**What it is**
A palm-sized camera quadcopter with guard rings round its four rotors.

**Who needs it**
First-time pilots, mostly teenagers, who fly indoors and bump into things. They want live video without hurt fingers or broken blades.

**Goals and targets**
- 200,000 a year.
- Ready to fly: at most 150 × 125 × 55 mm and 80 g.
- 3.7 V supply, about 20 W in hover, 0.11 h (6.6 minutes) of flight. It still climbs at the end of the charge.
- Survives a 10 g landing on one corner, taken as 6.8 N upward.
- Blade tips can't be reached from the side.
- The pilot turns the camera in flight from level to straight down within 2 seconds. It stays where it is left, and a finger that turns it does no harm.
- A second view straight down, for holding position.
- Notices a wall ahead, to the left or to the right.
- The battery is swapped without tools, goes in only one way, and charges from USB outside the craft.
- Four status signals readable from above, and lights that show the craft at dusk.

**Conditions**
- Indoors and in calm, dry air, 0 to 40 °C.
- EN 71 and ASTM F963 toy safety.

**Must work with**
- Our present 2.4 GHz handset: control to 70 m, video to 40 m.

**Shop and suppliers**
We are a toy and small-electronics maker with plastics moulding, printing, painting, stamping, welding, machining and board assembly. Our suppliers cover motors, cells, cameras, sheet metal, castings, turned parts, springs, foam, rubber and fasteners.

The designer's answer:

**What 70 grams asks of the air and the ground**

I budget 68 g. A 10 g landing on one corner is then 0.068 kg × 100 m/s² = 6.8 N, and it sizes the structure. The pieces add up to about 71 g, so I use 71 g for flight: 17.8 g, or 0.174 N, per rotor.

**Four rings beside a narrow body**

The rotors stand 79.2 mm apart across and 56 mm lengthwise. Each ring is 56.8 mm outside and 47 mm in the bore, so front and rear rings merge at a waist. Their inner edges sink into the sides of a body 29.8 mm wide. The result is 136 × 113 × 47 mm.

A single-wall hoop would be lighter than a hollow ring, but it twists easily and has no room for lights. I make the ring hollow and split it: the lower half belongs to the frame, the upper half is a translucent cover, and a light strip lies between them. The ring is 7 mm deep, and the blade tips turn inside that depth with 2.8 mm to the bore.

**Direct drive or gears**

A geared motor could turn a larger, slower propeller. At the 125 mm length limit the blade radius could grow from 20.7 to about 23.7 mm. Ideal hover power falls with radius, so that saves about 13%, before gear losses and at the price of four gear pairs. I press the propellers straight onto 7 × 16 mm coreless motors.

Ideal power for 0.174 N through this disc is about 1.3 W. With small blades about half as good as ideal, I take 2.7 W at 35,200 rpm, which is 0.74 mN m. The centre of mass should lie about 2.9 mm aft, so each rear rotor carries (28 + 2.9)/28 = 1.10 times the mean and needs 0.81 mN m. The motor is rated at 0.85, a 5% margin on a guess, so the torque has to be measured.

**One springy frame**

The fuselage tray, lower rings, spokes and motor pods are one PP moulding. Separate arms would need joints exactly where the landing load passes. ABS is stiffer, but a 16 g frame would weigh 16 × 1.05/0.905 = 18.6 g, and PP suits the flexing spokes and the battery latch better.

The pods are also the feet, and keep the belly 3.1 mm off the ground. Two spokes are 1.4 mm wide; the third is 4 mm wide and hides the motor leads. If the three share 6.8 N evenly, a thin spoke, held at both ends, sees 2.27 N × 8.4 mm (half its free length) = 19 N mm near the ring, or about 13 MPa on a section 2.5 mm deep. PP yields near 30 MPa. Four bulkheads carry the rings' loads across the open tray.

Each can sits in a slit bore held to 6.865–6.95 mm, so it is gripped at both limits when new; the grip left in warm PP has to be tested. A snap cap holds it down.

**Turning the camera**

A fixed wide lens would show level and straight down only at the edges of its picture, so the head turns. A gear motor in line with the tilt axis would need 17.5 mm of head plus 17 mm of motor, in a nose 27 mm wide. I lay the motor crosswise behind the head instead, with a 20-tooth pinion and a sector of a 34-tooth gear.

The motor gives 4 mN m, so the head gets 4 × 1.7 = 6.8 mN m before friction. Gravity asks little: 4 g at 5 mm is 0.2 mN m, or 2 mN m at 10 g. The 700:1 gearbox should hold the angle without power. Its clutch slips at 10 mN m, which is 2 N on the teeth, or about 6 MPa at their roots, so a finger or an end stop should do no damage. The nose cover stops the head at level and the frame stops it at straight down. The head's trunnions run in deep seats of the frame, which the nose cover closes.

**The battery is the belly**

A loose cell behind a door would leave the user handling a soft pouch and its leads. I weld the cell into an ABS case that forms the rear belly, so no second wall is needed. It slides in from the tail on six lugs and meets a keyed connector.

Lifting the latch by 5.7° raises its barb 1.4 mm, against 0.85 mm of overlap. Flanges at the pack's tail meet the lugs if it is offered the wrong way round. The connector's third contact lets the USB charging lead read the cell's temperature.

The motors take 4 × 2.6 V × 1.6 A = 16.6 W in hover; video, lights, control and losses bring that to about 20 W, or 5.5 A. In 0.11 h that uses 0.61 Ah of the 0.68 Ah cell.

**Boards, sensors and leads**

The flight board, 24 × 55 mm, lies level near the centre. Below it a bought video board serves both cameras. Three infrared emitters in the chin look ahead and 50° to each side. Four LEDs shine through white chimneys to an opal panel on the back.

Motor leads run up a slot in the pod and along the wide spoke, where ribs 1.0 mm apart pinch the two 0.6 mm wires. Each kind of load has its own plug, so unlike leads can't be swapped. The four rotor plugs are alike, with front and rear sockets 5.4 mm apart and only lead colours to guide; each rotor must be run to prove its place. Two separate wire aerials serve control and video.

**What moulding asks of the shapes**

At 200,000 a year, injection moulding suits the housings: it gives bosses, snaps and 0.8–1.25 mm walls in one shot. Thermoformed shells would need their bosses added. Most pieces come from straight-pull moulds, so where the halves shut on each other in windows and notches, the edges lean 3°. The camera housing needs a slide for its hollow. The shells are ABS; the ring covers, motor caps and propellers are PP. The tilt gear is acetal against a PA6 pinion.

**Assembly and service**

Motors, caps and light strips go into the frame first, then the video board and the belly with its camera and sensors. The tilt motor and camera head follow from above, and the pinion slides on from the right. Both ribbons are plugged in before the flight board covers them.

Then come the upper shell, the nose cover and the ring covers. The craft is turned over in a nest and the cover screws are driven. Propellers and battery go on last. A propeller pulls off by hand, but a new motor means taking the covers off to reach its plug.

**Check against the brief**

- Size: met, 136 × 113 × 47 mm within 150 × 125 × 55. Mass: about 71 g by sum, within 80 g but 3 g over my budget; to be weighed.
- Supply: met with one 3.7 V cell. Power and flight time: about 20 W and 0.11 h by calculation, using 89% of the charge; to be tested, cold too, which may call for a larger cell.
- Climb at the end of the charge: I estimate 89 g of thrust at 3.5 V, or 89/1.10 = 81 g before the rear motors run out; to be tested. On a fresh cell 113 g would ask 0.74 × 113/71 = 1.18 mN m, just over the motor's 1.15 peak, so the controller must cap each rotor's thrust at 110/4 = 27.5 g.
- Landing: to be tested, also at 0 °C. I expect the loaded corner to give about 3.6 mm with the covers off, so the belly, 3.1 mm up, may touch the ground. The give with covers on must be calculated; if it exceeds 3.1 mm, the feet must grow.
- Blade tips: met from the side, about 0.6 mm below the ring's rim. Unhurt fingers: missed from above and below. The rings are open there, and the controller's cut-off within 50 ms of a blocked rotor must help. It acts only once a finger is hit, so before release each ring needs a grille above and below that keeps fingers off the blades, the upper one removable so that a propeller can still be changed. Hover leaves the rear motors only 5% of their rated torque and the cell 11% of its charge, so the grilles' mass and drag may call for stronger motors and a larger cell, within the 9 g left under 80 g; hover power, flight time and climb have to be worked out again with them and tested.
- Camera: 90° at 60°/s takes 1.5 s, met. Holding rests on the gearbox's friction and slipping on the clutch; both to be tested.
- Downward view: met by the belly camera; position holding to be tested.
- Walls: to be tested. With emitters at 50°, a wall square to the side is the weak case; if it goes unseen, the outer emitters must turn further out.
- Battery: tool-free and one way in, met. It charges outside the craft through a USB lead that comes in the box and that our board line builds to fit the pack's three contacts. The lead isn't in the model yet. I set it to 4.2 V and 0.34 A, which is half the cell's 0.68 Ah in an hour, so a charge takes between two and three hours. It charges only while the cell reads 0 to 45 °C.
- Status signals and lights: fitted; brightness to be tested.
- Heat: missed at 40 °C. I estimate the flight board at 40 K over the air, so at 40 °C it reaches the 80 °C at which video switches off. To keep the picture there, the frame's air vents must grow before release; their size has to be worked out and tested in 40 °C air, and they may weaken the frame's sides. The pack adds (5.5 A)² × 0.06 Ω = 1.8 W; the cell's temperature has to be worked out too. The model still lacks the charging lead, the ring grilles and the larger vents, and it has the present motors and cell.
- Present handset, radio reach and toy safety: to be tested.
- Volume: not shown yet for 200,000 a year; mould cavities, line time and suppliers' capacity have to be settled.

design.py (build123d, millimetres) builds the pieces and their assembly, and ends with product, the parts list, where each made piece names the folder of its shop programs. Its other words: bodies: what moves as one, the first standing still; joins: how the copies of a body hold; joints: a tree, each at 0 in the pose drawn; after: joints that move first; flexible: thin and springy; stops: copies that meet at the end of a range; couples: gears, screws, belts and cables; cables: drawn only; order: each copy with the way it comes from, and how far; show: about six seconds of the product at work; set: formed after fitting; comes_out: pulls right out; limbs: a latch, tab or flap that bends as part of its piece; yearly: how many are made in a year; spec: the ratings, loads, sizes and flows of such a product; drives: what moves each axis; balances: it walks, flies, swims or balances; tolerances: datums, sizes and fits that matter, by piece. Part 1 of 3:

FILE: design.py
"""Ring-guard camera quadcopter. z up, nose toward +y, origin on the floor under the middle of the rotor pattern."""
import math
from functools import cache

from build123d import *


SIDES = (-1, 1)
DRAFT = 0.6  # degrees, on ribs, posts and bores
SHUT_OFF = 3  # degrees, on the edges of windows and notches at which a mould's halves shut on each other
PP_WALL, ABS_WALL, BELLY_WALL, HEAD_WALL = 0.8, 1, 1.1, 1.25
SPLIT = 26.6  # height of the joint between the frame and the covers

# Rotors and rings
ROTOR_X, ROTOR_Y = 39.6, 28
ROTORS = [(-1, 1), (1, 1), (1, -1), (-1, -1)]  # front left, front right, rear right, rear left
RING_R, BORE_R = 28.4, 23.5
RING_BOTTOM, RING_JOINT, RING_TOP = 21.2, 24.2, 28.2
RING_TAPER, RING_LAND, RING_EDGE = 3.3, 0.6, 1.3  # how far the outer wall leans in; its upright land under the joint; radius of the rim
NOTCH_R, ROOT_R, ROOT_X = 3, 2, 15.2  # the waist between two rings; the blends at the fuselage
ROOT_ANGLES = {1: 40, -1: 34}  # slope of the front and the rear ring's edge toward the fuselage
MOUTH = [(BORE_R, 24.8), (24.3, 26.9), (26.4, 28.05), (34, 30.2)]  # bell mouth: an arc, then a cone
BLEND = [(22.5, 28.1), (18, 28.7), (14, 30.5)]  # the web rises to the fuselage
PEG_D, PEG_PLAY, PEG_R, PEG_BOTTOM, PEG_BOSS_D, PEG_BOSS_BOTTOM = 1.5, 0.2, 26.6, 22.7, 3.6, 22.5
PEG_ANGLES, RING_SCREW_ANGLE = (-36, 143), 62  # from the outward spoke
RING_SCREW_D, RING_SCREW_HEAD_D, RING_SCREW_HEAD_H, RING_SEAT, RING_PILOT_D, RING_POST_D = 1.2, 2.3, 1, 23.1, 1, 2.4
WEB_SCREW_X, WEB_SEAT, WEB_POST_TOP = 44.6, 22.9, 23.7
STRIP_T, STRIP_H, STRIP_R, STRIP_HALF = 0.8, 1.4, 24.9, 136  # light strip: thickness, height, radius, half its arc
STRIP_Z = RING_JOINT + STRIP_H / 2
STRIP_TABS, TAB_W = (-120, -38, 62), 3  # tabs of the inner wall that press the strip outward
STRIP_SEATS, STRIP_PINCH = (-128, -108, -90, -68, -48, -25, 0, 25, 50, 75, 100, 130), 0.12  # ribs under and behind the strip
WIRE_GATE_HALF, WIRE_GATE_Z = 9.6, 23.2  # notch for the leads in each side wall

# Motor pods
MOTOR_D, MOTOR_L, MOTOR_BOTTOM, MOTOR_NOSE_D, SHAFT_D, SHAFT_OUT = 7, 16, 4.4, 2.5, 1, 5
MOTOR_TOP = MOTOR_BOTTOM + MOTOR_L
POD_R, POD_TOP, POD_GRIP, POD_LAND, POD_FOOT_R = 4.6, 18.4, 0.08, 1.5, 1.6
POD_BAND = [-0.055, 0.03]  # limits of the bore where it grips the can
SPOKE_THIN, SPOKE_WIDE, CHANNEL_W = 1.4, 4, 2.2
PLUG_WAY, LEAD_GRIPS, LEAD_PINCH = 3.4, (8, 14, 20), 0.1  # width that lets a motor's plug pass; radii at which ribs pinch its leads, and by how much each
SPOKE_TOP, SPOKE_BOTTOM = (16.4, 22.7), (13.2, 20.2)  # at the pod and at the ring
SPOKE_FLARE = [(4.3, 0.65), (5, 0.2), (5.9, 0), (22.4, 0), (23.1, 0.15), (23.55, 0.55)]  # radius, and how much a thin spoke gains on each side
WIDE_SPOKE_ANGLE = 60  # to the crosswise axis
BARB_W, BARB_R, BARB_Z, BARB_H, BARB_PLAY = 2.9, 5.2, 14.4, 1.6, 0.1
CAP_TOP, CAP_BOSS_D, CAP_BOSS_TOP, CAP_NOTCH_W = 21.2, 4.2, 22, 2.8
CAP_R, CAP_BOTTOM = POD_R + 0.05, POD_TOP + 0.1
EAR_W, EAR_RIB, EAR_OUT, EAR_BOTTOM, EAR_TOP, EAR_LEAD = 5.2, 1, 5.75, 13.3, 19.7, 0.3

# Propellers, about the middle of the hub's dome
PROP_Z, HUB_D, HUB_DEPTH, HUB_STEM_D, HUB_STEM_DEPTH, PROP_BORE = 28, 6.6, 3, 2.8, 5.5, 0.96
PROP_BAND = [-0.04, 0.02]  # limits of the bore
BLADE = [(2.5, 3.0, 0.0, -1.3, 38), (5.5, 4.9, -0.3, -1.4, 31), (8.5, 6.6, -0.7, -1.4, 25), (11.5, 6.9, -0.7, -1.3, 21),
         (14.5, 6.1, -0.4, -1.2, 18), (17.6, 4.7, 0.0, -1.1, 15), (20.6, 2.4, 0.4, -1.0, 13)]  # radius, chord, lead, height, pitch angle
BLADE_T, BLADE_EDGE, BLADE_CAMBER = 0.85, 0.45, 0.05
BLADE_ANGLES = {-1: 43, 1: -42}

# Fuselage
HALF_WIDTH, WIDEST_Y, SIDE_RADIUS = 14.9, -18, 1400  # its sides in plan are arcs
TAIL_CORNER_Y, TAIL_X, TAIL_Y, TAIL_END = -46.8, 8, -52.6, -53.4
NOSE_Y, BEVEL_X, BEVEL_SLOPE = 55.7, 10.8, 0.85
SIDE_LEAN, BELLY_LEAN, CROWN_R = 4, 2, 38
BACK = [(-60, 26.7, 7.7, 24.4), (-48, 32, 8.3, 28), (-36, 36.3, 9.0, 29.4), (-24, 39.2, 9.7, 30), (-12, 41.8, 10.3, 30), (0, 44.1, 10.8, 30),
        (12, 45.9, 10.9, 30), (24, 46.9, 11, 32.5), (36, 47, 11.1, 39), (48, 45.9, 11.1, 41), (60, 42.5, 11.1, 38)]  # y, crown height, crease x, foot of the shoulder
CHEEK = [(0, 9.8), (30, 10.2), (60, 10.6), (90, 11.1), (118, 14.4)]  # the nose in side view: angle and radius about the camera's axis
SEAM_Y, SEAM_GAP, SLIT_X, SLIT_W, SLIT_L = 11.8, 0.2, 4.3, 0.8, 3.6
CHEEK_SEAM_Y, CHEEK_SEAM_W, CHEEK_SEAM_X = 47.6, 0.4, 13
SHELL_GATE_Y, NOSE_GATE_Y, BELLY_GATE_Y, RELIEF_W, RELIEF_H, RELIEF_DEPTH = -11, 12.9, 17, 3, 1.1, 0.5  # the covers' gates, and the room that their neighbours leave them
SLOT_HALF, SLOT_Y, SLOT_CORNER = 9.05, 36.4, 0.8  # the camera's slot
APRON_Z, APRON_T, STOP_W, STOP_H, LEVEL_STOP_XS = 40.3, 1.4, 1.6, 2.2, (-4.4, 4.8)  # the wall behind the head and the stops on it
SKIRT_Z, FLOOR_Z, CHIN_Y, SOLE_Y, SOLE_Z = 11.6, 14.2, 28.6, 50.5, 25.8
FLOOR_TOP = FLOOR_Z + PP_WALL
BULKHEAD_YS, BULKHEAD_TOP, NOSE_BULKHEAD_Y, WALL_RIB_X = (-33, -25.5, 6.5), 21, 29.2, 12.4  # they carry the rings' loads across the fuselage
RIBBON_WAY_HALF, RIBBON_WAY_Z = 6.8, 18.2  # notch in the middle bulkhead
GILL_YS, GILL_W, GILL_TOP = (-17.1, -14.3, -11.5, -8.7), 1.2, 20  # vents beside the video board
CHIN_SLOPE = (SOLE_Z - SKIRT_Z) / (SOLE_Y - CHIN_Y)
PANEL_Y, PANEL_Z, PANEL_TILT, PANEL_W, PANEL_L, PANEL_T, PANEL_CORNER, PAD_RIM = -6.5, 43.2, 10.8, 10, 15, 0.3, 0.5, 1
ICON_Y, ICON_PITCH, ICON_D = -6.7, 4.5, 3.2  # the four lit fields
BUTTON_Y, BUTTON_Z, BUTTON_TILT, BUTTON_D, BUTTON_FLANGE_D, BUTTON_PLAY = -29.8, 37.8, 13.6, 4.7, 6.6, 0.5

# Screws, all for plastics
SCREW_D, SCREW_L, SCREW_HEAD_D, SCREW_HEAD_H = 1.4, 4, 2.7, 1.16
PILOT_D, CLEAR_D, COUNTERBORE_D, BOSS_D, POST_D = 1.1, 1.6, 3.1, 3, 4.7
SHELL_SCREWS, SHELL_SEAT = [(s * 8, -42.5) for s in SIDES], 23.5
NOSE_SCREWS, NOSE_SEAT = [(s * 9, 24.6) for s in SIDES], 28
BOARD_SCREWS = [(s * 9.3, y) for y in (16, -33) for s in SIDES]
BELLY_SCREWS, BELLY_SEAT = [(s * 9, 11) for s in SIDES], 13.3
SEAT_T, SPIGOT_DEPTH, PILOT_DEPTH = 0.9, 0.8, 3.9

# Camera head, about its axis
PIVOT_Y, PIVOT_Z, TRUNNION_D, TRUNNION_PLAY, TRUNNION_END, TILT_RANGE = 45.8, 34.2, 5.2, 0.25, 11.2, 90
BEARING_T, BEARING_HALF, BEARING_TOP, BUFFER_GAP = 1.5, 4.2, PIVOT_Z + 1.5, 0.2  # the frame's walls that carry the trunnions
HEAD_HALF_W, HEAD_R, HEAD_FLAT, HEAD_FRONT = 8.75, 8.9, 5.8, 7.7
HEAD_CORNER = 0.6  # radius of the housing's inside corners
FLANGE_T, FLANGE_CORNER, BARREL_D, BARREL_END = 1.2, 5, 17, 11.2
BEZEL_D, BEZEL_BORE, BEZEL_T, WINDOW_SEAT, WINDOW_D, WINDOW_T = 14.8, 12.7, 1.05, 9.6, 14.6, 0.5
BEZEL_POCKET_W, BEZEL_POCKET_H, BEZEL_POCKET_DEPTH = 1.8, 0.65, 0.4  # the bezel's gate is sunk behind its face
GLUE_PLAY = 0.2  # on the diameter of glued seats
SENSOR_W, SENSOR_T, LENS_D, LENS_L, LENS_TIP_D, LENS_TIP_L = 8, 2, 6, 2.5, 3.6, 0.9  # camera module
POCKET_PLAY, LENS_RING_D, LENS_RING_H = 0.08, 5.4, 0.4
RIBBON_X, RIBBON_W, RIBBON_Z = 1.2, 5.5, -2.5  # the head's opening for the ribbon, and its upper edge

# Tilt drive
MODULE, SECTOR_TEETH, PINION_TEETH, BACKLASH, MESH_PLAY = 0.5, 34, 20, 0.1, 0.1
GEAR_X, GEAR_T, GEAR_RECESS, GEAR_HUB_D, KEY_D, KEY_FLATS = 6.5, 2.1, 4.7, 8.6, 6.4, 5.4
RECESS_X = GEAR_X - 0.6  # the head's side stands clear of the pinion
SECTOR_FROM, SECTOR_TO = 153, 297
TILT_MOTOR_Y = PIVOT_Y - MODULE * (SECTOR_TEETH + PINION_TEETH) / 2 - MESH_PLAY
GEARBOX_FACE, GEARBOX_W, GEARBOX_L, TILT_CAN_L, GEARBOX_BOSS_D, GEARBOX_BOSS_L, TILT_SHAFT_D, TILT_SHAFT_FLAT = 5.3, 6, 9, 8, 3.6, 1, 2, 1.6
GEARBOX_FLATS = 2.8
PINION_BAND = [-0.05, 0.015]  # limits of the pinion's bore
CRADLE_X, CLAMP_X = (GEARBOX_FACE + 0.6, GEARBOX_FACE - GEARBOX_L - 0.6), GEARBOX_FACE - GEARBOX_L / 2

# Belly and battery
BELLY_Z, BELLY_HALF, BELLY_SEAM_Y, BELLY_LIP_Y, BELLY_EDGE_R, BELLY_LEAD = 3.1, 11.9, 5.2, 31.2, 2.6, 0.25
BATTERY_FRONT, BATTERY_REAR, CASE_TOP, LID_HALF = 5, -47.2, 13.05, 13.05
GRIP_T, GRIP_BOTTOM, DIRECTOR_H, DIRECTOR_W, MELT_T = 1.2, 6, 0.3, 0.5, 0.08  # the pack's tail flanges; the ridge that melts in the lid's weld, and the layer that it fills
BAY_HALF, BAY_MOUTH, LUG_X, LUG_TOP = 13.25, TAIL_CORNER_Y + 1, 12.15, 12.85
LUG_ROWS = [(BAY_MOUTH, 6.5, 4.5, 10.8), (-24.5, 5, 2, 12.1), (-6.5, 5, 2, 12.1)]  # rear end, length, length of the ramp, height at which it begins
LATCH_HALF, LATCH_ROOT, LATCH_SLIT, LATCH_Z, LATCH_T, LATCH_LIFT = 4, -33.5, 1, 13.2, 2, 5.7
LATCH_PAD_Y, LATCH_TIP, LATCH_PAD_T, LATCH_LIP_Z, LATCH_TOP, TAIL_NOTCH_HALF = -50.2, -53.2, 1.4, 23.5, 24.7, 5.7  # the finger pad in the tail
CELL_T, CELL_W, CELL_L, CELL_BOARD_L, CELL_REAR, TAPE_T = 8, 20, 40, 2, -45.4, 0.2
POWER_Z, POWER_W, POWER_H, POWER_L, POWER_PITCH, POWER_PIN_D, POWER_PIN_L = 11, 7, 3.6, 4, 3.4, 1, 3
POWER_NECK_W, POWER_NECK_AT, POWER_RIB_T = 5.8, 2.75, 1.2  # a rib of the case enters grooves of the connector
POWER_KEY_W, POWER_KEY_T, POWER_KEY_Z, THERMISTOR_PIN_D = 2, 0.6, 1.1, 0.6
DOWN_CAMERA_Y, DOWN_CAMERA_Z = 13, 4.6
IR_Y, IR_Z, IR_W, IR_BOTTOM, IR_T, IR_WINDOW_END, IR_NOTCH_Z = 19.2, 8.2, 21, 7, 1, 27.5, 12.4
IR_EMITTERS, IR_SLEEVE_D, IR_SLEEVE_L = [(-6.6, 50), (-2, 0), (6.6, -50)], 2.8, 3.8  # x, and how far each is turned to the left
HATCH = (-6.3, 7, 9, 23)  # opening in the floor for the belly's leads

# Boards
BOARD_Z, BOARD_T, BOARD_HALF, BOARD_REAR, BOARD_FRONT, BOARD_CORNER, BOARD_HOLE_D = 23.2, 0.8, 12, -36, 19, 2, 1.8
BOARD_TOP = BOARD_Z + BOARD_T
PLUG_PITCH, SOCKET_T, SOCKET_H, PLUG_TOP, SOCKET_X = 1.25, 3.2, 4.2, 5.7, 8.3  # 1.25 mm wire-to-board plugs (Molex PicoBlade)
LIGHT_PITCH, LIGHT_SOCKET_T, LIGHT_SOCKET_H = 1.5, 3.5, 4.5  # the lights take another series (JST ZH), so that no strip goes on a motor's socket
MOTOR_SOCKETS = [(sx * SOCKET_X, sy * 2.7) for sx, sy in ROTORS]
LIGHT_SOCKETS = [(sx * SOCKET_X, sy * 8.1) for sx, sy in ROTORS]
TILT_SOCKET, SENSOR_SOCKET, VIDEO_SOCKET, AERIAL_PAD = (0, 11.6), (3.6, 16.2), (SOCKET_X, -21.2), (-10, -27)
FEED_SOCKET, FEED_PITCH, FEED_W, FEED_T, FEED_SOCKET_H, FEED_PLUG_TOP = (-3.7, 16.2), 3, 6.2, 3.4, 4.5, 7.5  # the battery leads' plug on the board
BAFFLE_WALL, BAFFLE_PEG_D = 0.7, 1.2
BAFFLE_PEGS = [(s * ICON_PITCH, ICON_Y) for s in SIDES]
SWITCH_W, SWITCH_BODY_H, SWITCH_H, SWITCH_BUTTON_D, SWITCH_TRAVEL = 6, 3.5, 7.3, 3.5, 0.25
SWITCH_HEAD_W, SWITCH_HEAD_H, BUTTON_STEM_W = 2.4, 1.8, 4.4
LEAD_D, POWER_LEAD_D, RIBBON_T = 0.6, 1.25, 0.2
VIDEO_Y, VIDEO_W, VIDEO_L, VIDEO_Z = -9, 17, 26, 17.8
VIDEO_SCREWS = [(s * 6.8, VIDEO_Y - s * 4.5) for s in SIDES]


def tan(degrees):
    return math.tan(math.radians(degrees))


def polar(radius, degrees, about=(0, 0)):
    return about[0] + radius * math.cos(math.radians(degrees)), about[1] + radius * math.sin(math.radians(degrees))


def block(x0, x1, y0, y1, z0, z1, draft=0.0):
    """A block with these sizes at z0 that narrows toward z1 by its draft."""
    d = abs(z1 - z0) * tan(draft)
    (x0, x1), (y0, y1) = sorted((x0, x1)), sorted((y0, y1))
    if not draft:
        return Solid.make_box(x1 - x0, y1 - y0, abs(z1 - z0), Plane((x0, y0, min(z0, z1))))
    return Solid.make_loft([Wire.make_polygon([(x0 + e, y0 + e, z), (x1 - e, y0 + e, z), (x1 - e, y1 - e, z), (x0 + e, y1 - e, z)]) for z, e in ((z0, 0), (z1, d))], True)


def post(at, d, z0, z1, draft=0.0):
    """An upright round post, d across at z0, that narrows toward z1 by its draft."""
    plane = Plane((*at, z0), z_dir=(0, 0, z1 - z0))
    if not draft:
        return Solid.make_cylinder(d / 2, abs(z1 - z0), plane)
    return Solid.make_cone(d / 2, d / 2 - abs(z1 - z0) * tan(draft), abs(z1 - z0), plane)


def rod(d, start, end):
    way = Vector(end) - Vector(start)
    return Solid.make_cylinder(d / 2, way.length, Plane(start, z_dir=way))


def turned(profile, at=(0, 0)):
    """A profile of (radius, z) corners, revolved about an upright axis."""
    face = Face(Wire.make_polygon([(r, 0, z) for r, z in profile]))
    return Solid.revolve(face, 360, Axis.Z).moved(Location((*at, 0)))


def across(profile, x0, x1):
    """A profile of (y, z) corners, extruded along x."""
    return Solid.extrude(Face(Wire.make_polygon([(x0, y, z) for y, z in profile])), (x1 - x0, 0, 0))


def along(profile, y0, y1):
    """A profile of (x, z) corners, extruded along y."""
    return Solid.extrude(Face(Wire.make_polygon([(x, y0, z) for x, z in profile])), (0, y1 - y0, 0))


def chain(*runs):
    """A closed wire: each run is two points (a line) or three (an arc)."""
    return Wire([Edge.make_line(*run) if len(run) == 2 else Edge.make_three_point_arc(*run) for run in runs])


def half_width(y):
    return HALF_WIDTH - (y - WIDEST_Y) ** 2 / (2 * SIDE_RADIUS)


def plan(inset, z, front=NOSE_Y + 3):
    """The fuselage's outline from above."""
    corner, tail = TAIL_CORNER_Y + 0.45 * inset, TAIL_Y + 0.93 * inset
    side = lambda s, y: (s * (half_width(y) - inset), y, z)
    end = lambda s: (s * (TAIL_X - 0.35 * inset), tail, z)
    bulge = lambda s: (s * ((side(1, corner)[0] + end(1)[0]) / 2 + 0.3), (corner + tail) / 2 - 0.3, z)
    return chain((side(1, front), side(1, 0), side(1, corner)), (side(1, corner), bulge(1), end(1)), (end(1), (0, TAIL_END + inset, z), end(-1)),
                 (end(-1), bulge(-1), side(-1, corner)), (side(-1, corner), side(-1, 0), side(-1, front)), (side(-1, front), side(1, front)))


def plan_prism(inset, z0, z1, lean):
    """The outline, set in by inset at the joint's height, with walls that lean in toward the top by lean."""
    return Solid.make_loft([plan(inset + (z - SPLIT) * tan(lean), z) for z in (z0, z1)], True)


def back_section(y, top, crease_x, foot_z, wall):
    """Across the back: a crown between two creases, and flat shoulders."""
    crease = Vector(crease_x, y, top - crease_x ** 2 / (2 * CROWN_R))
    down = (Vector(half_width(y) - (foot_z - SPLIT) * tan(SIDE_LEAN), y, foot_z) - crease).normalized()
    crown_out, shoulder_out = Vector(crease_x / CROWN_R, 0, 1).normalized(), Vector(-down.Z, 0, down.X)
    wall *= 1.03  # the back slopes lengthwise
    crease -= (crown_out + shoulder_out) * (wall / (1 + crown_out.dot(shoulder_out)))
    foot = crease + down * ((HALF_WIDTH + 1 - crease.X) / down.X)
    base, left = Vector(foot.X, y, 5), lambda p: Vector(-p.X, p.Y, p.Z)
    return chain((crease, (0, y, top - wall), left(crease)), (left(crease), left(foot)), (left(foot), left(base)), (left(base), base), (base, foot), (foot, crease))


def nose_section(x, inset):
    """The nose in side view."""
    curve = [Vector(x, *polar(r - inset, a, (PIVOT_Y, PIVOT_Z))) for a, r in CHEEK]
    lean = Vector(0, -tan(1), 1)
    foot = curve[0] - lean * 12
    corners = [curve[-1], curve[-1] + Vector(0, -3, 9), (x, -70, curve[-1].Z + 9), (x, -70, foot.Z), foot, curve[0]]
    return Wire([Edge.make_spline(curve, [lean, Vector(0, -1, 0.35)]), *(Edge.make_line(a, b) for a, b in zip(corners, corners[1:]))])


@cache
def upper_body(wall=0.0):
    """The fuselage above the joint; with wall, the room inside it."""
    back = Solid.make_loft([back_section(*row, wall) for row in BACK])
    bevel_x, reach = BEVEL_X - 0.35 * wall, 5
    nose = Solid.make_loft([nose_section(s * (bevel_x + out), wall + out * BEVEL_SLOPE) for s, out in ((-1, reach), (-1, 0), (1, 0), (1, reach))], True)
    return (back & plan_prism(wall, SPLIT - 2 * wall, 50, SIDE_LEAN) & nose).solid()


def camera_slot(more, z0, z1):
    """The slot between the cheeks, which opens from z0 toward z1."""
    return block(-SLOT_HALF - more, SLOT_HALF + more, SLOT_Y - more, 70, z0, z1, -DRAFT)


@cache
def lower_body(wall=0.0):
    """The fuselage below the joint; with wall, the room inside it."""
    chin = lambda z: CHIN_Y + (z - SKIRT_Z - wall * math.hypot(1, CHIN_SLOPE)) / CHIN_SLOPE
    top, floor = SPLIT + wall, FLOOR_Z + wall
    if wall:
        profile = [(-60, floor), (chin(floor), floor), (chin(top), top), (-60, top)]
    else:
        profile = [(-60, SKIRT_Z), (CHIN_Y, SKIRT_Z), (SOLE_Y, SOLE_Z), (NOSE_Y - 0.9, SOLE_Z), (NOSE_Y, SPLIT), (-60, SPLIT)]
    with BuildPart() as body:
        add(plan_prism(wall, SKIRT_Z - 1, SPLIT + 2, -BELLY_LEAN))
        add(across(profile, -20, 20), mode=Mode.INTERSECT)
        add(camera_slot(wall, SPLIT + 2, SKIRT_Z - 1), mode=Mode.SUBTRACT)
        for s in SIDES:  # the cheeks' bevels
            corner = [(s * BEVEL_X, NOSE_Y, 20), (s * (BEVEL_X + 5), NOSE_Y - 5 * BEVEL_SLOPE, 20), (s * (BEVEL_X + 5), NOSE_Y + 1, 20)]
            add(Solid.extrude(Face(Wire.make_polygon(corner)), (0, 0, 10)), mode=Mode.SUBTRACT)
    return body.part.solid()


def wing_outline(inset, z):
    """The two rings of the right side from above, with their waist and their blends into the fuselage."""
    at = lambda p: (*p, z)
    waist = (ROTOR_X + math.sqrt((RING_R + NOTCH_R) ** 2 - ROTOR_Y ** 2), 0)
    waist_angle = math.degrees(math.atan2(ROTOR_Y, waist[0] - ROTOR_X))
    runs, ends = [], []
    for s, slope in ROOT_ANGLES.items():
        flip = lambda p: (p[0], s * p[1], z)
        ring = [polar(RING_R - inset, a, (ROTOR_X, ROTOR_Y)) for a in (-waist_angle, 30, 90 + slope)]
        leaves = polar(RING_R + ROOT_R, 90 + slope, (ROTOR_X, ROTOR_Y))
        centre = (ROOT_X, leaves[1] - (leaves[0] - ROOT_X) * tan(slope))
        root = [polar(ROOT_R + inset, a, centre) for a in (slope - 90, slope / 2 - 90, -90)]
        ends.append((flip(ring[0]), flip((10, root[2][1]))))
        runs += [[flip(p) for p in run] for run in (ring, (ring[2], root[0]), root, (root[2], (10, root[2][1])))]
    return chain(*runs, (ends[0][1], ends[1][1]), (ends[0][0], at((waist[0] - NOTCH_R - inset, 0)), ends[1][0]))


def wing_tray(wall=0.0):
    """The lower half of the right rings, before the bores; with wall, the trough inside it."""
    inset = lambda z: 1.1 * wall + RING_TAPER * (SPLIT - z) / (SPLIT - RING_BOTTOM)
    if wall:
        return Solid.make_loft([wing_outline(inset(z), z) for z in (RING_BOTTOM + wall, SPLIT + wall / 2)], True)
    return Solid.make_loft([wing_outline(RING_TAPER, RING_BOTTOM), wing_outline(0.03, SPLIT - RING_LAND), wing_outline(0, SPLIT)], True)


def both_sides(*solids):
    return [*solids, *(solid.mirror(Plane.YZ) for solid in solids)]


def rotor_place(sx, sy):
    """On a rotor's axis, with x along its wide spoke."""
    way = polar(1, WIDE_SPOKE_ANGLE)
    return Location((sx * ROTOR_X, sy * ROTOR_Y, 0), math.degrees(math.atan2(-sy * way[1], -sx * way[0])))


def spoke_z(heights, r):
    return heights[0] + (heights[1] - heights[0]) * (r - POD_R) / (BORE_R - POD_R)


RIGHT_RINGS = [(ROTOR_X, s * ROTOR_Y) for s in SIDES]
PEGS, RING_SCREWS = ([(x, s * y) for x, y in (polar(PEG_R, a, (ROTOR_X, ROTOR_Y)) for a in angles) for s in SIDES] for angles in (PEG_ANGLES, [RING_SCREW_ANGLE]))
PANEL_PLACE = Location((0, PANEL_Y, PANEL_Z), (PANEL_TILT, 0, 0))
HEAD_PLACE = Location((0, PIVOT_Y, PIVOT_Z))


def spoke(width, r0, r1, top, bottom, draft=1.5, flared=False):
    """A bar along x between two radii; top and bottom give its heights at a radius. flared: it blends into the pod and the ring."""
    def section(r, more=0.0):
        high = width / 2 + more
        low = high - (top(r) - bottom(r)) * tan(draft)
        return Wire.make_polygon([(r, -low, bottom(r)), (r, low, bottom(r)), (r, high, top(r)), (r, -high, top(r))])
    rows = [(r0, SPOKE_FLARE[0][1]), *SPOKE_FLARE, (r1, SPOKE_FLARE[-1][1])] if flared else [(r0,), (r1,)]
    return Solid.make_loft([section(*row) for row in rows], True)


def lead_ways():
    """Slot in the pod and channel under the wide spoke for the motor's leads."""
    roof, inner, w = lambda r: spoke_z(SPOKE_TOP, r) - PP_WALL, MOTOR_D / 2 - 0.3, CHANNEL_W / 2
    with BuildPart() as ways:
        add(spoke(CHANNEL_W, inner, BORE_R + PP_WALL + 0.1, roof, lambda r: -1, -DRAFT))
        for r, half, top in ((inner - 0.3, w + 0.02, roof(inner + 0.1)), (inner - 0.6, PLUG_WAY / 2 - 0.2, SPOKE_BOTTOM[0] - 1), (POD_FOOT_R + 0.05, w + 0.05, MOTOR_BOTTOM - 0.8)):
            add(block(r, POD_R + 0.4, -half, half, top, -1, -SHUT_OFF))  # the slot widens downward: for the leads, for their plug, and through the foot
        add([block(r - 0.4, r + 0.4, s * (LEAD_D - LEAD_PINCH), s * SPOKE_WIDE, -2, SPLIT) for r in LEAD_GRIPS for s in SIDES], mode=Mode.SUBTRACT)
    return ways.part


def plug_ways():
    """Holes in the webs through which the motors' plugs pass."""
    return [block(BORE_R + PP_WALL + 0.05, BORE_R + 6, -PLUG_WAY / 2, PLUG_WAY / 2, RING_JOINT, 19, -SHUT_OFF).moved(rotor_place(*rotor)) for rotor in ROTORS]


@cache
def pod():
    """One motor pod with its three spokes; x runs along the wide one."""
    bore, top, bottom = (MOTOR_D - POD_GRIP) / 2, lambda r: spoke_z(SPOKE_TOP, r), lambda r: spoke_z(SPOKE_BOTTOM, r)
    bead = [(bore, POD_TOP - 0.3), (bore, POD_TOP - 0.9), (bore + 0.17, POD_TOP - 1.5)]  # the can is gripped here and at its foot
    barbs = turned([(POD_R - 0.5, BARB_Z), (BARB_R, BARB_Z), (BARB_R, BARB_Z + 0.4), (POD_R - 0.5, BARB_Z + BARB_H + 0.8)])
    with BuildPart() as unit:
        with BuildSketch(Plane.XZ):
            Polygon((0.7, 0), (POD_FOOT_R - 0.1, 0), (POD_FOOT_R + 0.2, 1.2), (POD_R - 0.2, 3.6), (POD_R, SPOKE_TOP[0] - 0.4), (POD_R - 0.02, POD_TOP), (bore + 0.3, POD_TOP),
                    *bead, (bore, MOTOR_BOTTOM + POD_LAND), (bore, MOTOR_BOTTOM), (bore - 0.5, MOTOR_BOTTOM), (bore - 0.55, 3.4), (0.7, 1.35), align=None)
        revolve(axis=Axis.Z)
        for angle, width in ((0, SPOKE_WIDE), (120, SPOKE_THIN), (240, SPOKE_THIN)):
            with Locations(Rot(0, 0, angle)):
                add(spoke(width, bore + 0.3, BORE_R + 0.4, top, bottom, flared=width == SPOKE_THIN))
                add(spoke(width - 0.03, BORE_R + 0.4, BORE_R + 1.2, lambda r: RING_BOTTOM + 0.7, lambda r: bottom(r) + 0.85 * (r - BORE_R - 0.4)))
        with PolarLocations(0, 3, 60):  # barbs for the cap, curved like its ears
            add(barbs & block(0, 8, -BARB_W / 2, BARB_W / 2, BARB_Z, POD_TOP, -SHUT_OFF))
        add(block(bore - 0.5, POD_R - 0.4, -CHANNEL_W / 2 + 0.05, CHANNEL_W / 2 - 0.05, BARB_Z, POD_TOP + 1), mode=Mode.SUBTRACT)  # vent beside the can
        add(block(bore, POD_R + 1, -CHANNEL_W / 2 + 0.05, CHANNEL_W / 2 - 0.05, SPOKE_TOP[0] + 0.35, POD_TOP + 1), mode=Mode.SUBTRACT)
    return unit.part


def screw_post(at, seat):
    """A post on the floor that is counterbored from below and locates a cover's boss: the post, the room for the screw, the seat for the boss."""
    top = seat + SEAT_T + SPIGOT_DEPTH
    return (post(at, POST_D + 2 * (top - FLOOR_Z) * tan(DRAFT), FLOOR_TOP - 0.2, top, DRAFT),
            [post(at, COUNTERBORE_D, seat, SKIRT_Z, -DRAFT), post(at, CLEAR_D, seat, seat + SEAT_T)],
            turned([(0, top - SPIGOT_DEPTH), (BOSS_D / 2 + 0.1, top - SPIGOT_DEPTH), (BOSS_D / 2 + 0.1, top - 0.3), (BOSS_D / 2 + 0.35, top), (0, top)], at))


FRAME_POSTS = [(at, SHELL_SEAT) for at in SHELL_SCREWS] + [(at, NOSE_SEAT) for at in NOSE_SCREWS]


def upright_rib(x, y0, y1, z0, z1, t=PP_WALL):
    """A lengthwise rib that is t thick at z1 and thickens toward z0."""
    d = abs(z1 - z0) * tan(DRAFT)
    return block(x - t / 2 - d, x + t / 2 + d, y0 - d, y1 + d, z0, z1, DRAFT)


def cross_rib(y, x0, x1, top):
    """A crosswise rib on the floor."""
    t = PP_WALL / 2 + (top - FLOOR_TOP) * tan(DRAFT)
    return block(x0, x1, y - t, y + t, FLOOR_TOP - 0.2, top, DRAFT)


def round_rings(angles):
    """Places on the right rings' axes, turned from the outward spoke; the rear ring mirrors the front one."""
    return [Location((x, y, 0), math.copysign(1, y) * a) for x, y in RIGHT_RINGS for a in angles]


def strip_seat():
    """A rib in the trough on which the light strip lies, with a finger behind the strip."""
    r, top = STRIP_R + STRIP_T / 2 - STRIP_PINCH, RING_JOINT + STRIP_H + 0.3
    profile = [(BORE_R + 0.4, RING_BOTTOM), (BORE_R + 0.4, RING_JOINT), (r, RING_JOINT), (r, top - 0.5), (r + 0.35, top), (RING_R - 0.25, top), (RING_R - 0.2, RING_BOTTOM)]
    return along(profile, -1, 1) & block(BORE_R, RING_R, -0.45, 0.45, RING_BOTTOM, SPLIT, DRAFT)


def strip_tab():
    r, top = STRIP_R - STRIP_T / 2 + STRIP_PINCH, RING_JOINT + STRIP_H
    ring = turned([(BORE_R, RING_JOINT), (BORE_R + 0.4, RING_JOINT), (BORE_R + 0.4, RING_BOTTOM + 0.6), (r, RING_BOTTOM + 0.6), (r, top - 0.5), (r - 0.2, top), (BORE_R + 0.1, top)])
    return ring & block(0, RING_R, -TAB_W / 2, TAB_W / 2, RING_BOTTOM, SPLIT)


def tab_notches():
    return [block(BORE_R - 0.3, STRIP_R, -TAB_W / 2 - 0.15, TAB_W / 2 + 0.15, RING_JOINT - 0.5, RING_JOINT + STRIP_H + 0.15).moved(place) for place in round_rings(STRIP_TABS)]


def lug_top(rear, length, ramp, low):
    return [(rear, low), (rear + ramp, LUG_TOP), (rear + length, LUG_TOP)]


def lugs():
    """The right lugs, which carry the pack's lid. Each begins with a ramp."""
    solids = []
    for rear, length, ramp, low in LUG_ROWS:
        under = [(rear + length, SKIRT_Z), (rear + ramp, SKIRT_Z), (rear, min(low - 0.6, SKIRT_Z))]
        solids.append(across(lug_top(rear, length, ramp, low) + under, LUG_X, BAY_HALF))
        if low < SKIRT_Z:
            solids.append(across([*under[1:], (rear, SKIRT_Z)], BAY_HALF, BAY_HALF + PP_WALL))
    return solids


def lug_window(row, bottom=FLOOR_Z):
    """The window in the floor over a right lug, which narrows down to the lug."""
    rear, length, _, low = row
    return (block(LUG_X - 0.1, BAY_HALF + 1, rear - 0.1, rear + length + 0.1, low, FLOOR_TOP, -SHUT_OFF) & block(0, BAY_HALF, -60, 60, bottom, FLOOR_TOP)).solid()


def latch_width():
    return block(-LATCH_HALF, LATCH_HALF, -60, 0, LATCH_Z, SPLIT, SHUT_OFF)


def latch():
    """A tongue of the floor with a barb behind the pack. Its end rises as a pad in the tail, above the pack's way, under whose lip a fingertip lifts it.."""
    catch, back, inner = BATTERY_REAR - 0.3, FLOOR_Z + LATCH_T, LATCH_PAD_Y + LATCH_PAD_T
    with BuildPart() as tongue:
        with BuildSketch(Plane.YZ):
            with BuildLine():
                scoop = (LATCH_PAD_Y - 0.1, LATCH_LIP_Z - 5.6)
                Polyline((LATCH_TIP, LATCH_LIP_Z), (LATCH_TIP, LATCH_TOP), (LATCH_TIP + 2, LATCH_TOP), (inner - 0.3, LATCH_LIP_Z - 4), (inner - 0.1, back + 1), (inner + 0.9, back), (LATCH_ROOT + 0.5, back),
                         (LATCH_ROOT + 0.5, FLOOR_Z), (catch, FLOOR_Z), (catch, LATCH_Z), (catch - 0.6, LATCH_Z), (LATCH_PAD_Y, FLOOR_Z + 0.3), scoop)
                RadiusArc(scoop, (LATCH_TIP, LATCH_LIP_Z), -7)
            make_face()
        extrude(amount=LATCH_HALF, both=True)
        add(latch_width(), mode=Mode.INTERSECT)
    return tongue.part


def bearing_wall():
    """The right wall that rises from the frame's cheek and carries the trunnion in a deep seat, with two gussets behind it."""
    x, r = SLOT_HALF + BEARING_T, (TRUNNION_D + TRUNNION_PLAY) / 2
    rear, front = PIVOT_Y - BEARING_HALF, PIVOT_Y + BEARING_HALF
    with BuildPart() as wall:
        add(across([(SLOT_Y - 0.5, FLOOR_Z), (SLOT_Y - 0.3, SPLIT), (rear, BEARING_TOP), (front, BEARING_TOP), (front + 0.25, FLOOR_Z)], 8, 12))
        add(Solid.make_loft([Wire.make_polygon([(SLOT_HALF + e, 30, z), (x + 0.2 - e, 30, z), (x + 0.2 - e, 60, z), (SLOT_HALF + e, 60, z)]) for z, e in ((FLOOR_Z, -0.1), (BEARING_TOP, 0.12))], True), mode=Mode.INTERSECT)
        for y in (rear, front - 0.5):
            inside = half_width(y) - ABS_WALL - 0.2
            add(along([(x - 0.5, FLOOR_Z), (16, FLOOR_Z), (16, SPLIT), (inside, SPLIT), (x, PIVOT_Z), (x - 0.5, PIVOT_Z)], y - 1, y + 1) & cross_rib(y, 8, 17, PIVOT_Z))
        add(Solid.fuse(lower_body(PP_WALL / 2), block(SLOT_HALF - 1, 14, 30, 60, SPLIT, 50)), mode=Mode.INTERSECT)
        add(rod(2 * r, (8, PIVOT_Y, PIVOT_Z), (12, PIVOT_Y, PIVOT_Z)), mode=Mode.SUBTRACT)
        add(across([(PIVOT_Y + s * u, z) for s in SIDES for u, z in ((r, PIVOT_Z), (r, BEARING_TOP - 0.5), (r + 0.3, BEARING_TOP))[::s]], 8, 12), mode=Mode.SUBTRACT)
    return wall.part.solid()


def gills():
    return [block(BAY_HALF - 1, 16, y - GILL_W / 2, y + GILL_W / 2, GILL_TOP, SKIRT_Z - 1, -SHUT_OFF) for y in GILL_YS]


def tail_notch():
    """Room for a fingertip at the latch's pad, and the outlet of the fuselage's air."""
    return block(-TAIL_NOTCH_HALF, TAIL_NOTCH_HALF, -60, LATCH_PAD_Y, FLOOR_Z, SPLIT + 1, -SHUT_OFF)


def make_frame():
    with BuildPart() as fittings:  # what stands on the floor
        for at, seat in FRAME_POSTS:
            add(screw_post(at, seat)[0])
        for at in BOARD_SCREWS:
            add(post(at, BOSS_D + 0.2, FLOOR_TOP - 0.2, BOARD_Z, DRAFT))
        for at in BELLY_SCREWS:
            add(post(at, BOSS_D, FLOOR_TOP - 0.2, FLOOR_Z + PILOT_DEPTH, DRAFT))
        for x, y in VIDEO_SCREWS:  # rails and posts for the video board
            add([upright_rib(x, VIDEO_Y - 8, VIDEO_Y + 8, FLOOR_TOP - 0.2, VIDEO_Z), post((x, y), BOSS_D, FLOOR_TOP - 0.2, VIDEO_Z, DRAFT)])
        for x in CRADLE_X:  # cradle of the tilt motor
            add(upright_rib(x, TILT_MOTOR_Y - 4, SLOT_Y - 0.3, FLOOR_Z, PIVOT_Z + 1.5))
        add([cross_rib(y, -16, 16, BULKHEAD_TOP) for y in BULKHEAD_YS] + [cross_rib(NOSE_BULKHEAD_Y, -16, 16, SPLIT - 0.5)])
        for y in BULKHEAD_YS:  # they run up the walls beside the flight board
            add(both_sides(cross_rib(y, WALL_RIB_X, 16, WIRE_GATE_Z - 0.1 if abs(y) < WIRE_GATE_HALF else SPLIT - 0.5)))
        add(block(-RIBBON_WAY_HALF, RIBBON_WAY_HALF, BULKHEAD_YS[2] - 1, BULKHEAD_YS[2] + 1, RIBBON_WAY_Z, SPLIT, -DRAFT), mode=Mode.SUBTRACT)
        for x, y in SHELL_SCREWS:  # stays from the rear rings' roots to the shell's posts
            add([cross_rib(TAIL_CORNER_Y + 0.1, x, 2 * x, SPLIT - 1.5), upright_rib(x, TAIL_END, y - COUNTERBORE_D / 2 - 0.4, FLOOR_TOP - 0.2, SPLIT - 1.5)])
        add([upright_rib(s * (LATCH_HALF - 1), *BULKHEAD_YS[:2], FLOOR_TOP - 0.2, BULKHEAD_TOP - 1.5) for s in SIDES])  # the latch's root
        add(Solid.fuse(lower_body(PP_WALL / 2), block(-12, 12, -50, 50, SPLIT, 50)), mode=Mode.INTERSECT)
    with BuildPart() as trough:
        add(wing_tray(PP_WALL))
        add(plan_prism(0, RING_BOTTOM, SPLIT + 1, DRAFT), mode=Mode.SUBTRACT)
        for r, top in ((BORE_R + PP_WALL, RING_JOINT), (BORE_R + 2, RING_BOTTOM + 2 * PP_WALL)):  # inner wall, and floor where the trough is narrow
            add([post(at, 2 * r, RING_BOTTOM, top) for at in RIGHT_RINGS], mode=Mode.SUBTRACT)
        add([block(10, ROTOR_X - BORE_R + 1.3, y - 9, y + 9, RING_BOTTOM, RING_JOINT) for x, y in RIGHT_RINGS], mode=Mode.SUBTRACT)
        add([post(at, PEG_BOSS_D + 2, RING_BOTTOM, RING_JOINT) for at in PEGS + RING_SCREWS], mode=Mode.SUBTRACT)
        add(post((WEB_SCREW_X, 0), POST_D, RING_BOTTOM, WEB_POST_TOP), mode=Mode.SUBTRACT)
        with Locations(*round_rings(STRIP_SEATS)):
            add(strip_seat(), mode=Mode.SUBTRACT)
    with BuildPart() as wing:
        add(wing_tray())
        add([post(at, PEG_BOSS_D - 0.1, SPLIT - RING_LAND - 0.1, PEG_BOSS_BOTTOM, DRAFT) for at in PEGS + RING_SCREWS])
        add(plan_prism(PP_WALL / 2, RING_BOTTOM - 1, SPLIT + 1, -BELLY_LEAN), mode=Mode.SUBTRACT)
        add(trough.part, mode=Mode.SUBTRACT)
        add([post(at, 2 * BORE_R, RING_BOTTOM - 1, SPLIT) for at in RIGHT_RINGS], mode=Mode.SUBTRACT)
        with Locations(*round_rings(STRIP_TABS)):
            add(strip_tab())
        r = (PEG_D + PEG_PLAY) / 2
        for at in PEGS:  # sockets for the cover's pegs
            add(turned([(0, RING_BOTTOM), (r, RING_BOTTOM), (r, RING_JOINT - 0.2), (r + 0.15, RING_JOINT), (r + 0.15, SPLIT), (0, SPLIT)], at), mode=Mode.SUBTRACT)
        for at in RING_SCREWS:  # room for the screw's head, its shank and the cover's post
            add([post(at, d + 0.2, z0, z1) for d, z0, z1 in ((RING_SCREW_HEAD_D, RING_BOTTOM, RING_SEAT), (RING_SCREW_D, RING_SEAT, RING_JOINT), (RING_POST_D, RING_JOINT, SPLIT))], mode=Mode.SUBTRACT)
        add([post((WEB_SCREW_X, 0), COUNTERBORE_D, RING_BOTTOM, WEB_SEAT), post((WEB_SCREW_X, 0), CLEAR_D, WEB_SEAT, WEB_POST_TOP)], mode=Mode.SUBTRACT)
    with BuildPart() as frame:
        add(lower_body())
        add(both_sides(wing.part.solid()))
        add(lower_body(PP_WALL), mode=Mode.SUBTRACT)
        add([pod().moved(rotor_place(*rotor)) for rotor in ROTORS])
        add([lead_ways().moved(rotor_place(*rotor)) for rotor in ROTORS], mode=Mode.SUBTRACT)
        add(plug_ways(), mode=Mode.SUBTRACT)
        add(both_sides(block(12, 16, -WIRE_GATE_HALF, WIRE_GATE_HALF, WIRE_GATE_Z, SPLIT + 1, -3)), mode=Mode.SUBTRACT)
        # Battery bay under the floor, with a window over each lug
        add([block(-BAY_HALF, BAY_HALF, -60, BELLY_SEAM_Y, SKIRT_Z, FLOOR_Z), block(-LUG_X, LUG_X, 0, SOLE_Y, SKIRT_Z, FLOOR_Z), block(-20, 20, -60, BAY_MOUTH - 0.4, SKIRT_Z, FLOOR_Z)], mode=Mode.SUBTRACT)
        add(both_sides(*lugs()))
        add(both_sides(*(lug_window(row) for row in LUG_ROWS)), mode=Mode.SUBTRACT)
        add(block(LUG_X - 1, LUG_X + RELIEF_DEPTH, BELLY_GATE_Y - RELIEF_W / 2, BELLY_GATE_Y + RELIEF_W / 2, FLOOR_Z, SKIRT_Z, -DRAFT), mode=Mode.SUBTRACT)  # clears the belly cover's gate
        add(both_sides(*gills()), mode=Mode.SUBTRACT)
        add([block(-LATCH_HALF - LATCH_SLIT, LATCH_HALF + LATCH_SLIT, -60, LATCH_ROOT, FLOOR_Z, FLOOR_TOP), tail_notch()], mode=Mode.SUBTRACT)
        add(latch())
        add(block(*HATCH, FLOOR_Z, FLOOR_TOP), mode=Mode.SUBTRACT)
        add(fittings.part)
        for at, seat in FRAME_POSTS:
            add([*screw_post(at, seat)[1], screw_post(at, seat)[2]], mode=Mode.SUBTRACT)
        add([post(at, PILOT_D, BOARD_Z, BOARD_Z - PILOT_DEPTH) for at in BOARD_SCREWS] + [post(at, PILOT_D, FLOOR_Z, FLOOR_Z + PILOT_DEPTH) for at in BELLY_SCREWS], mode=Mode.SUBTRACT)
        add([post(at, PILOT_D, FLOOR_Z, VIDEO_Z) for at in VIDEO_SCREWS], mode=Mode.SUBTRACT)
        # The camera's bearings, the tilt motor's seats, the buffers behind the head and the stop for looking straight down
        add(both_sides(bearing_wall()))
        for x, d, flats in zip(CRADLE_X, (GEARBOX_BOSS_D, GEARBOX_W), (GEARBOX_FLATS, GEARBOX_W)):
            w, y = flats / 2 + 0.03, TILT_MOTOR_Y
            add(rod(d + 0.06, (x - 1, y, PIVOT_Z), (x + 1, y, PIVOT_Z)) & block(x - 1, x + 1, y - w, y + w, PIVOT_Z - d, PIVOT_Z), mode=Mode.SUBTRACT)
            add(across([(y - w, PIVOT_Z), (y + w, PIVOT_Z), (y + w, PIVOT_Z + 1), (y + w + 0.3, PIVOT_Z + 1.6), (y - w - 0.3, PIVOT_Z + 1.6), (y - w, PIVOT_Z + 1)], x - 1, x + 1), mode=Mode.SUBTRACT)
        for x in (CRADLE_X[0] - 0.65, CRADLE_X[1]):  # in a crash the head meets these before the teeth bottom
            add(block(x - 1.1, x + 1.1, SLOT_Y - PP_WALL, PIVOT_Y - HEAD_R - BUFFER_GAP + 0.08, SPLIT - 0.2, BEARING_TOP, DRAFT))
        add(block(CRADLE_X[1] - 1.1, CRADLE_X[1] + 1.1, SLOT_Y - 0.6, PIVOT_Y - HEAD_R, SPLIT - 0.2, SPLIT + STOP_H))
    return frame.part


def bell_mouth(at, wall):
    """The air's way into a ring; with wall, the outside of the cover's inner wall."""
    (r0, z0), mid, lip, far = MOUTH
    points = [(r0 + wall, z0), (mid[0] + 0.85 * wall, mid[1] - 0.55 * wall), (lip[0] + 0.3 * wall, lip[1] - 0.95 * wall), (far[0], far[1] - 1.04 * wall)]
    a, b, c, d, e, f, g, h = [(r, 0, z) for r, z in (*points, (far[0], 35), (0, 35), (0, 20), (r0 + wall, 20))]
    return Solid.revolve(Face(chain((a, b, c), (c, d), (d, e), (e, f), (f, g), (g, h), (h, a))), 360, Axis.Z).moved(Location((*at, 0)))

@cache
def ring_top(wall=0.0):
    """The upper half of the right rings; with wall, the room inside it."""
    a, b, c = [(x, -ROTOR_Y, z - wall) for x, z in BLEND]
    with BuildPart() as top:
        extrude(Face(wing_outline(wall, SPLIT - wall)), amount=RING_TOP - SPLIT, dir=(0, 0, 1))
        rim = top.faces().sort_by(Axis.Z)[-1].edges().filter_by(lambda e: e.center().X > 10.1)
        fillet(rim, RING_EDGE - wall)
        d, e = (c[0], -ROTOR_Y, SPLIT + 0.1 - wall), (a[0], -ROTOR_Y, SPLIT + 0.1 - wall)
        extrude(Face(chain((a, b, c), (c, d), (d, e), (e, a))), amount=2 * ROTOR_Y, dir=(0, 1, 0))
        if not wall:
            r = BORE_R + PP_WALL
            add([turned([(0, RING_JOINT), (r, RING_JOINT), (r + 0.02, STRIP_Z + 0.3), (r + 0.15, SPLIT - PP_WALL), (r + 1.5, SPLIT), (0, SPLIT)], at) for at in RIGHT_RINGS])
        add(plan_prism(-0.08 - wall, 20, 35, -DRAFT), mode=Mode.SUBTRACT)
        for at in RIGHT_RINGS:
            add(bell_mouth(at, wall), mode=Mode.SUBTRACT)
    return top.part


def gate_reliefs():
    """Notches in the right ring cover's inner wall, under its skin, that clear the gates of the upper shell and the nose cover."""
    return [block(half_width(y) - 0.5, half_width(y) + PP_WALL + 0.25, y - RELIEF_W / 2, y + RELIEF_W / 2, SPLIT + RELIEF_H, SPLIT - 0.2, -SHUT_OFF) for y in (SHELL_GATE_Y, NOSE_GATE_Y)]


def make_right_ring_cover():
    with BuildPart() as cover:
        add(ring_top())
        add(ring_top(PP_WALL), mode=Mode.SUBTRACT)
        add(tab_notches() + gate_reliefs(), mode=Mode.SUBTRACT)
        r = PEG_D / 2
        for at in PEGS:  # they locate the cover; its three screws hold it
            add(turned([(0, PEG_BOTTOM), (r - 0.25, PEG_BOTTOM), (r, PEG_BOTTOM + 0.3), (r, RING_JOINT), (r + 0.04, RING_TOP - 0.6), (0, RING_TOP - 0.6)], at))
        inner = BORE_R + PP_WALL - 0.2  # ribs hold each light strip down and stop its ends
        for angles, low in (((PEG_ANGLES[0], RING_SCREW_ANGLE), RING_JOINT + STRIP_H + 0.15), ([s * (STRIP_HALF + 1.6) for s in SIDES], STRIP_Z - 0.2)):
            with Locations(*round_rings(angles)):
                add(along([(inner, low), (PEG_R - 0.4, low), (PEG_R - 0.4, RING_TOP - 0.7), (STRIP_R + 0.7, RING_TOP - 0.7), (inner, SPLIT - 0.7)], -0.4, 0.4))
        add(post((WEB_SCREW_X, 0), BOSS_D, WEB_POST_TOP, RING_TOP - 0.5, -DRAFT))
        add(post((WEB_SCREW_X, 0), PILOT_D, WEB_POST_TOP, RING_TOP - PP_WALL), mode=Mode.SUBTRACT)
        add([post(at, RING_POST_D, RING_JOINT, RING_TOP - 0.55) for at in RING_SCREWS])
        add([post(at, RING_PILOT_D, RING_JOINT, RING_SEAT + SCREW_L + 0.5) for at in RING_SCREWS], mode=Mode.SUBTRACT)
    return cover.part


def make_left_ring_cover():
    with BuildPart() as cover:
        add(make_right_ring_cover())
        mirror(about=Plane.YZ, mode=Mode.REPLACE)
    return cover.part


def cover_boss(at, seat):
    """A boss under the roof that meets a post of the frame: the boss and its pilot hole."""
    end = seat + SEAT_T
    return turned([(0, end), (BOSS_D / 2 - 0.2, end), (BOSS_D / 2, end + 0.2), (BOSS_D / 2 + (50 - end) * tan(DRAFT), 50), (0, 50)], at), post(at, PILOT_D, end, end + PILOT_DEPTH)


def crown_z(x, y):
    """Height of the crown, straight between two rows."""
    (y0, z0, *_), (y1, z1, *_) = next(pair for pair in zip(BACK, BACK[1:]) if pair[1][0] >= y)
    return z0 + (z1 - z0) * (y - y0) / (y1 - y0) - x ** 2 / (2 * CROWN_R)


def seam_lip():
    """The lip of the upper shell on which the nose cover's tongue lies."""
    y0, y1, y2, x = SEAM_Y - 2, SEAM_Y - SEAM_GAP / 2, SEAM_Y + 1.8, SLIT_X + 2
    def band(y, high, low):
        at = lambda u, down: (u, y, crown_z(u, y) - down)
        return chain((at(-x, high), at(0, high), at(x, high)), (at(x, high), at(x, low)), (at(x, low), at(0, low), at(-x, low)), (at(-x, low), at(-x, high)))
    under = ABS_WALL + 0.05
    return [Solid.make_loft([band(y, 0.5, under + ABS_WALL) for y in (y0, y1)], True), Solid.make_loft([band(y, under, under + ABS_WALL) for y in (y1, y2)], True)]


ICONS = [(sx * ICON_PITCH / 2, ICON_Y + sy * ICON_PITCH / 2) for sx in SIDES for sy in SIDES]


def make_upper_shell():
    hook, low = LATCH_TIP + 3.5, SHELL_SEAT + SEAT_T  # a hooked rib in the tail stops the latch's pad, upward and forward
    with BuildPart() as inside:
        add([cover_boss(at, SHELL_SEAT)[0] for at in SHELL_SCREWS])
        add(upright_rib(0, -60, hook + 2.5, 40, SPLIT, 1.2))
        add(upper_body(ABS_WALL / 2), mode=Mode.INTERSECT)
        add(block(-20, 20, -60, -46, 20, SPLIT), mode=Mode.SUBTRACT)
        add([cover_boss(at, SHELL_SEAT)[0] & block(-20, 20, -60, 0, 20, SPLIT) for at in SHELL_SCREWS])
        add(across([(hook, SPLIT), (hook + 1.2, low), (hook + 2.4, low), (hook + 2.5, SPLIT)], -0.6, 0.6))
    with BuildPart() as shell:
        add(upper_body())
        add(upper_body(ABS_WALL), mode=Mode.SUBTRACT)
        add(block(-20, 20, SEAM_Y - SEAM_GAP / 2, 70, 20, 50), mode=Mode.SUBTRACT)
        add(seam_lip())
        add(inside.part)
        add([cover_boss(at, SHELL_SEAT)[1] for at in SHELL_SCREWS], mode=Mode.SUBTRACT)
        face = Plane(PANEL_PLACE)
        with BuildSketch(face.offset(-1.2)):  # the panel's pad
            RectangleRounded(PANEL_W + 2 * PAD_RIM + 0.6, PANEL_L + 2 * PAD_RIM + 0.6, 1.4)
        extrude(amount=1.2, taper=14)
        with BuildSketch(face.offset(-PANEL_T)):
            RectangleRounded(PANEL_W + 0.2, PANEL_L + 0.2, 0.6)
        extrude(amount=1, taper=-14, mode=Mode.SUBTRACT)
        add([post(at, ICON_D, 40, 46) for at in ICONS], mode=Mode.SUBTRACT)  # light passes here
        add(post((0, BUTTON_Y), BUTTON_D + 0.4, 33, 42), mode=Mode.SUBTRACT)
    return shell.part


def cheek_walls(wall):
    """The camera's slot with the inner walls of the cheeks."""
    return block(-SLOT_HALF - wall, SLOT_HALF + wall, SLOT_Y + 0.3, 70, SPLIT - 2, 50, -DRAFT - 0.1)


def apron(wall, less=0.0):
    """The wall that hangs from the roof behind the head and ties the cheeks together."""
    return block(-SLOT_HALF - wall, SLOT_HALF + wall, SLOT_Y - APRON_T + less, SLOT_Y + 1, APRON_Z + less, 50, -DRAFT)


def rounded_slot():
    """The camera's slot in the nose cover, with round rear corners."""
    with BuildPart() as slot:
        add(camera_slot(0, SPLIT, 50))
        fillet(slot.edges().filter_by(lambda e: e.center().Y < PIVOT_Y and SPLIT + 1 < e.center().Z < 49), SLOT_CORNER)
    return slot.part


def bearing_notch():
    """The opening under the apron, and room in both cheeks' inner walls for the frame's bearings."""
    x, low, cap = SLOT_HALF + BEARING_T + 0.1, SPLIT - 0.3, BEARING_TOP + 0.1
    steps = [(PIVOT_Y + BEARING_HALF + 0.2, low, cap), (PIVOT_Y - HEAD_R, cap, APRON_Z)]  # front edge, and the heights between which it leans
    front = [corner for y, z0, z1 in steps for corner in ((y + (z1 - z0) * tan(SHUT_OFF), z0), (y, z1))]
    return across([(SLOT_Y - 0.5, low), *front, (SLOT_Y - 0.5, APRON_Z)], -x, x).fuse(rod(TRUNNION_D + TRUNNION_PLAY, (-x, PIVOT_Y, PIVOT_Z), (x, PIVOT_Y, PIVOT_Z)))


def make_nose_cover():
    with BuildPart() as room:
        add(upper_body(ABS_WALL))
        add([cheek_walls(ABS_WALL), apron(ABS_WALL + 0.1)], mode=Mode.SUBTRACT)
    with BuildPart() as inside:
        add([cover_boss(at, NOSE_SEAT)[0] for at in NOSE_SCREWS])
        add(upright_rib(CLAMP_X, TILT_MOTOR_Y - 3, SLOT_Y - 1, 48, PIVOT_Z + GEARBOX_W / 2, ABS_WALL))  # holds the tilt motor down
        add(upper_body(ABS_WALL / 2), mode=Mode.INTERSECT)
    with BuildPart() as cover:
        add(upper_body())
        add(room.part, mode=Mode.SUBTRACT)
        add(block(-20, 20, -70, SEAM_Y + SEAM_GAP / 2, 20, 50), mode=Mode.SUBTRACT)
        add(rounded_slot(), mode=Mode.SUBTRACT)
        add(inside.part)
        add([cover_boss(at, NOSE_SEAT)[1] for at in NOSE_SCREWS], mode=Mode.SUBTRACT)
        add([block(x - STOP_W / 2, x + STOP_W / 2, SLOT_Y - 0.6, PIVOT_Y - HEAD_R, APRON_Z, APRON_Z + STOP_H) for x in LEVEL_STOP_XS])  # stops for looking level
        add(bearing_notch(), mode=Mode.SUBTRACT)
        add(both_sides(block(SLIT_X - SLIT_W / 2, SLIT_X + SLIT_W / 2, SEAM_Y - 1, SEAM_Y + SLIT_L, 43, 48)), mode=Mode.SUBTRACT)
        add(both_sides(block(CHEEK_SEAM_X, 16, CHEEK_SEAM_Y - CHEEK_SEAM_W / 2, CHEEK_SEAM_Y + CHEEK_SEAM_W / 2, SPLIT, 40, -DRAFT)), mode=Mode.SUBTRACT)
    return cover.part


def ear_inside():
    """Radius and height of the lower and the upper end of an ear's inner face, which leans."""
    low = EAR_BOTTOM + EAR_LEAD
    return (CAP_R + (CAP_BOTTOM - low) * tan(SHUT_OFF), low), (CAP_R, CAP_BOTTOM)
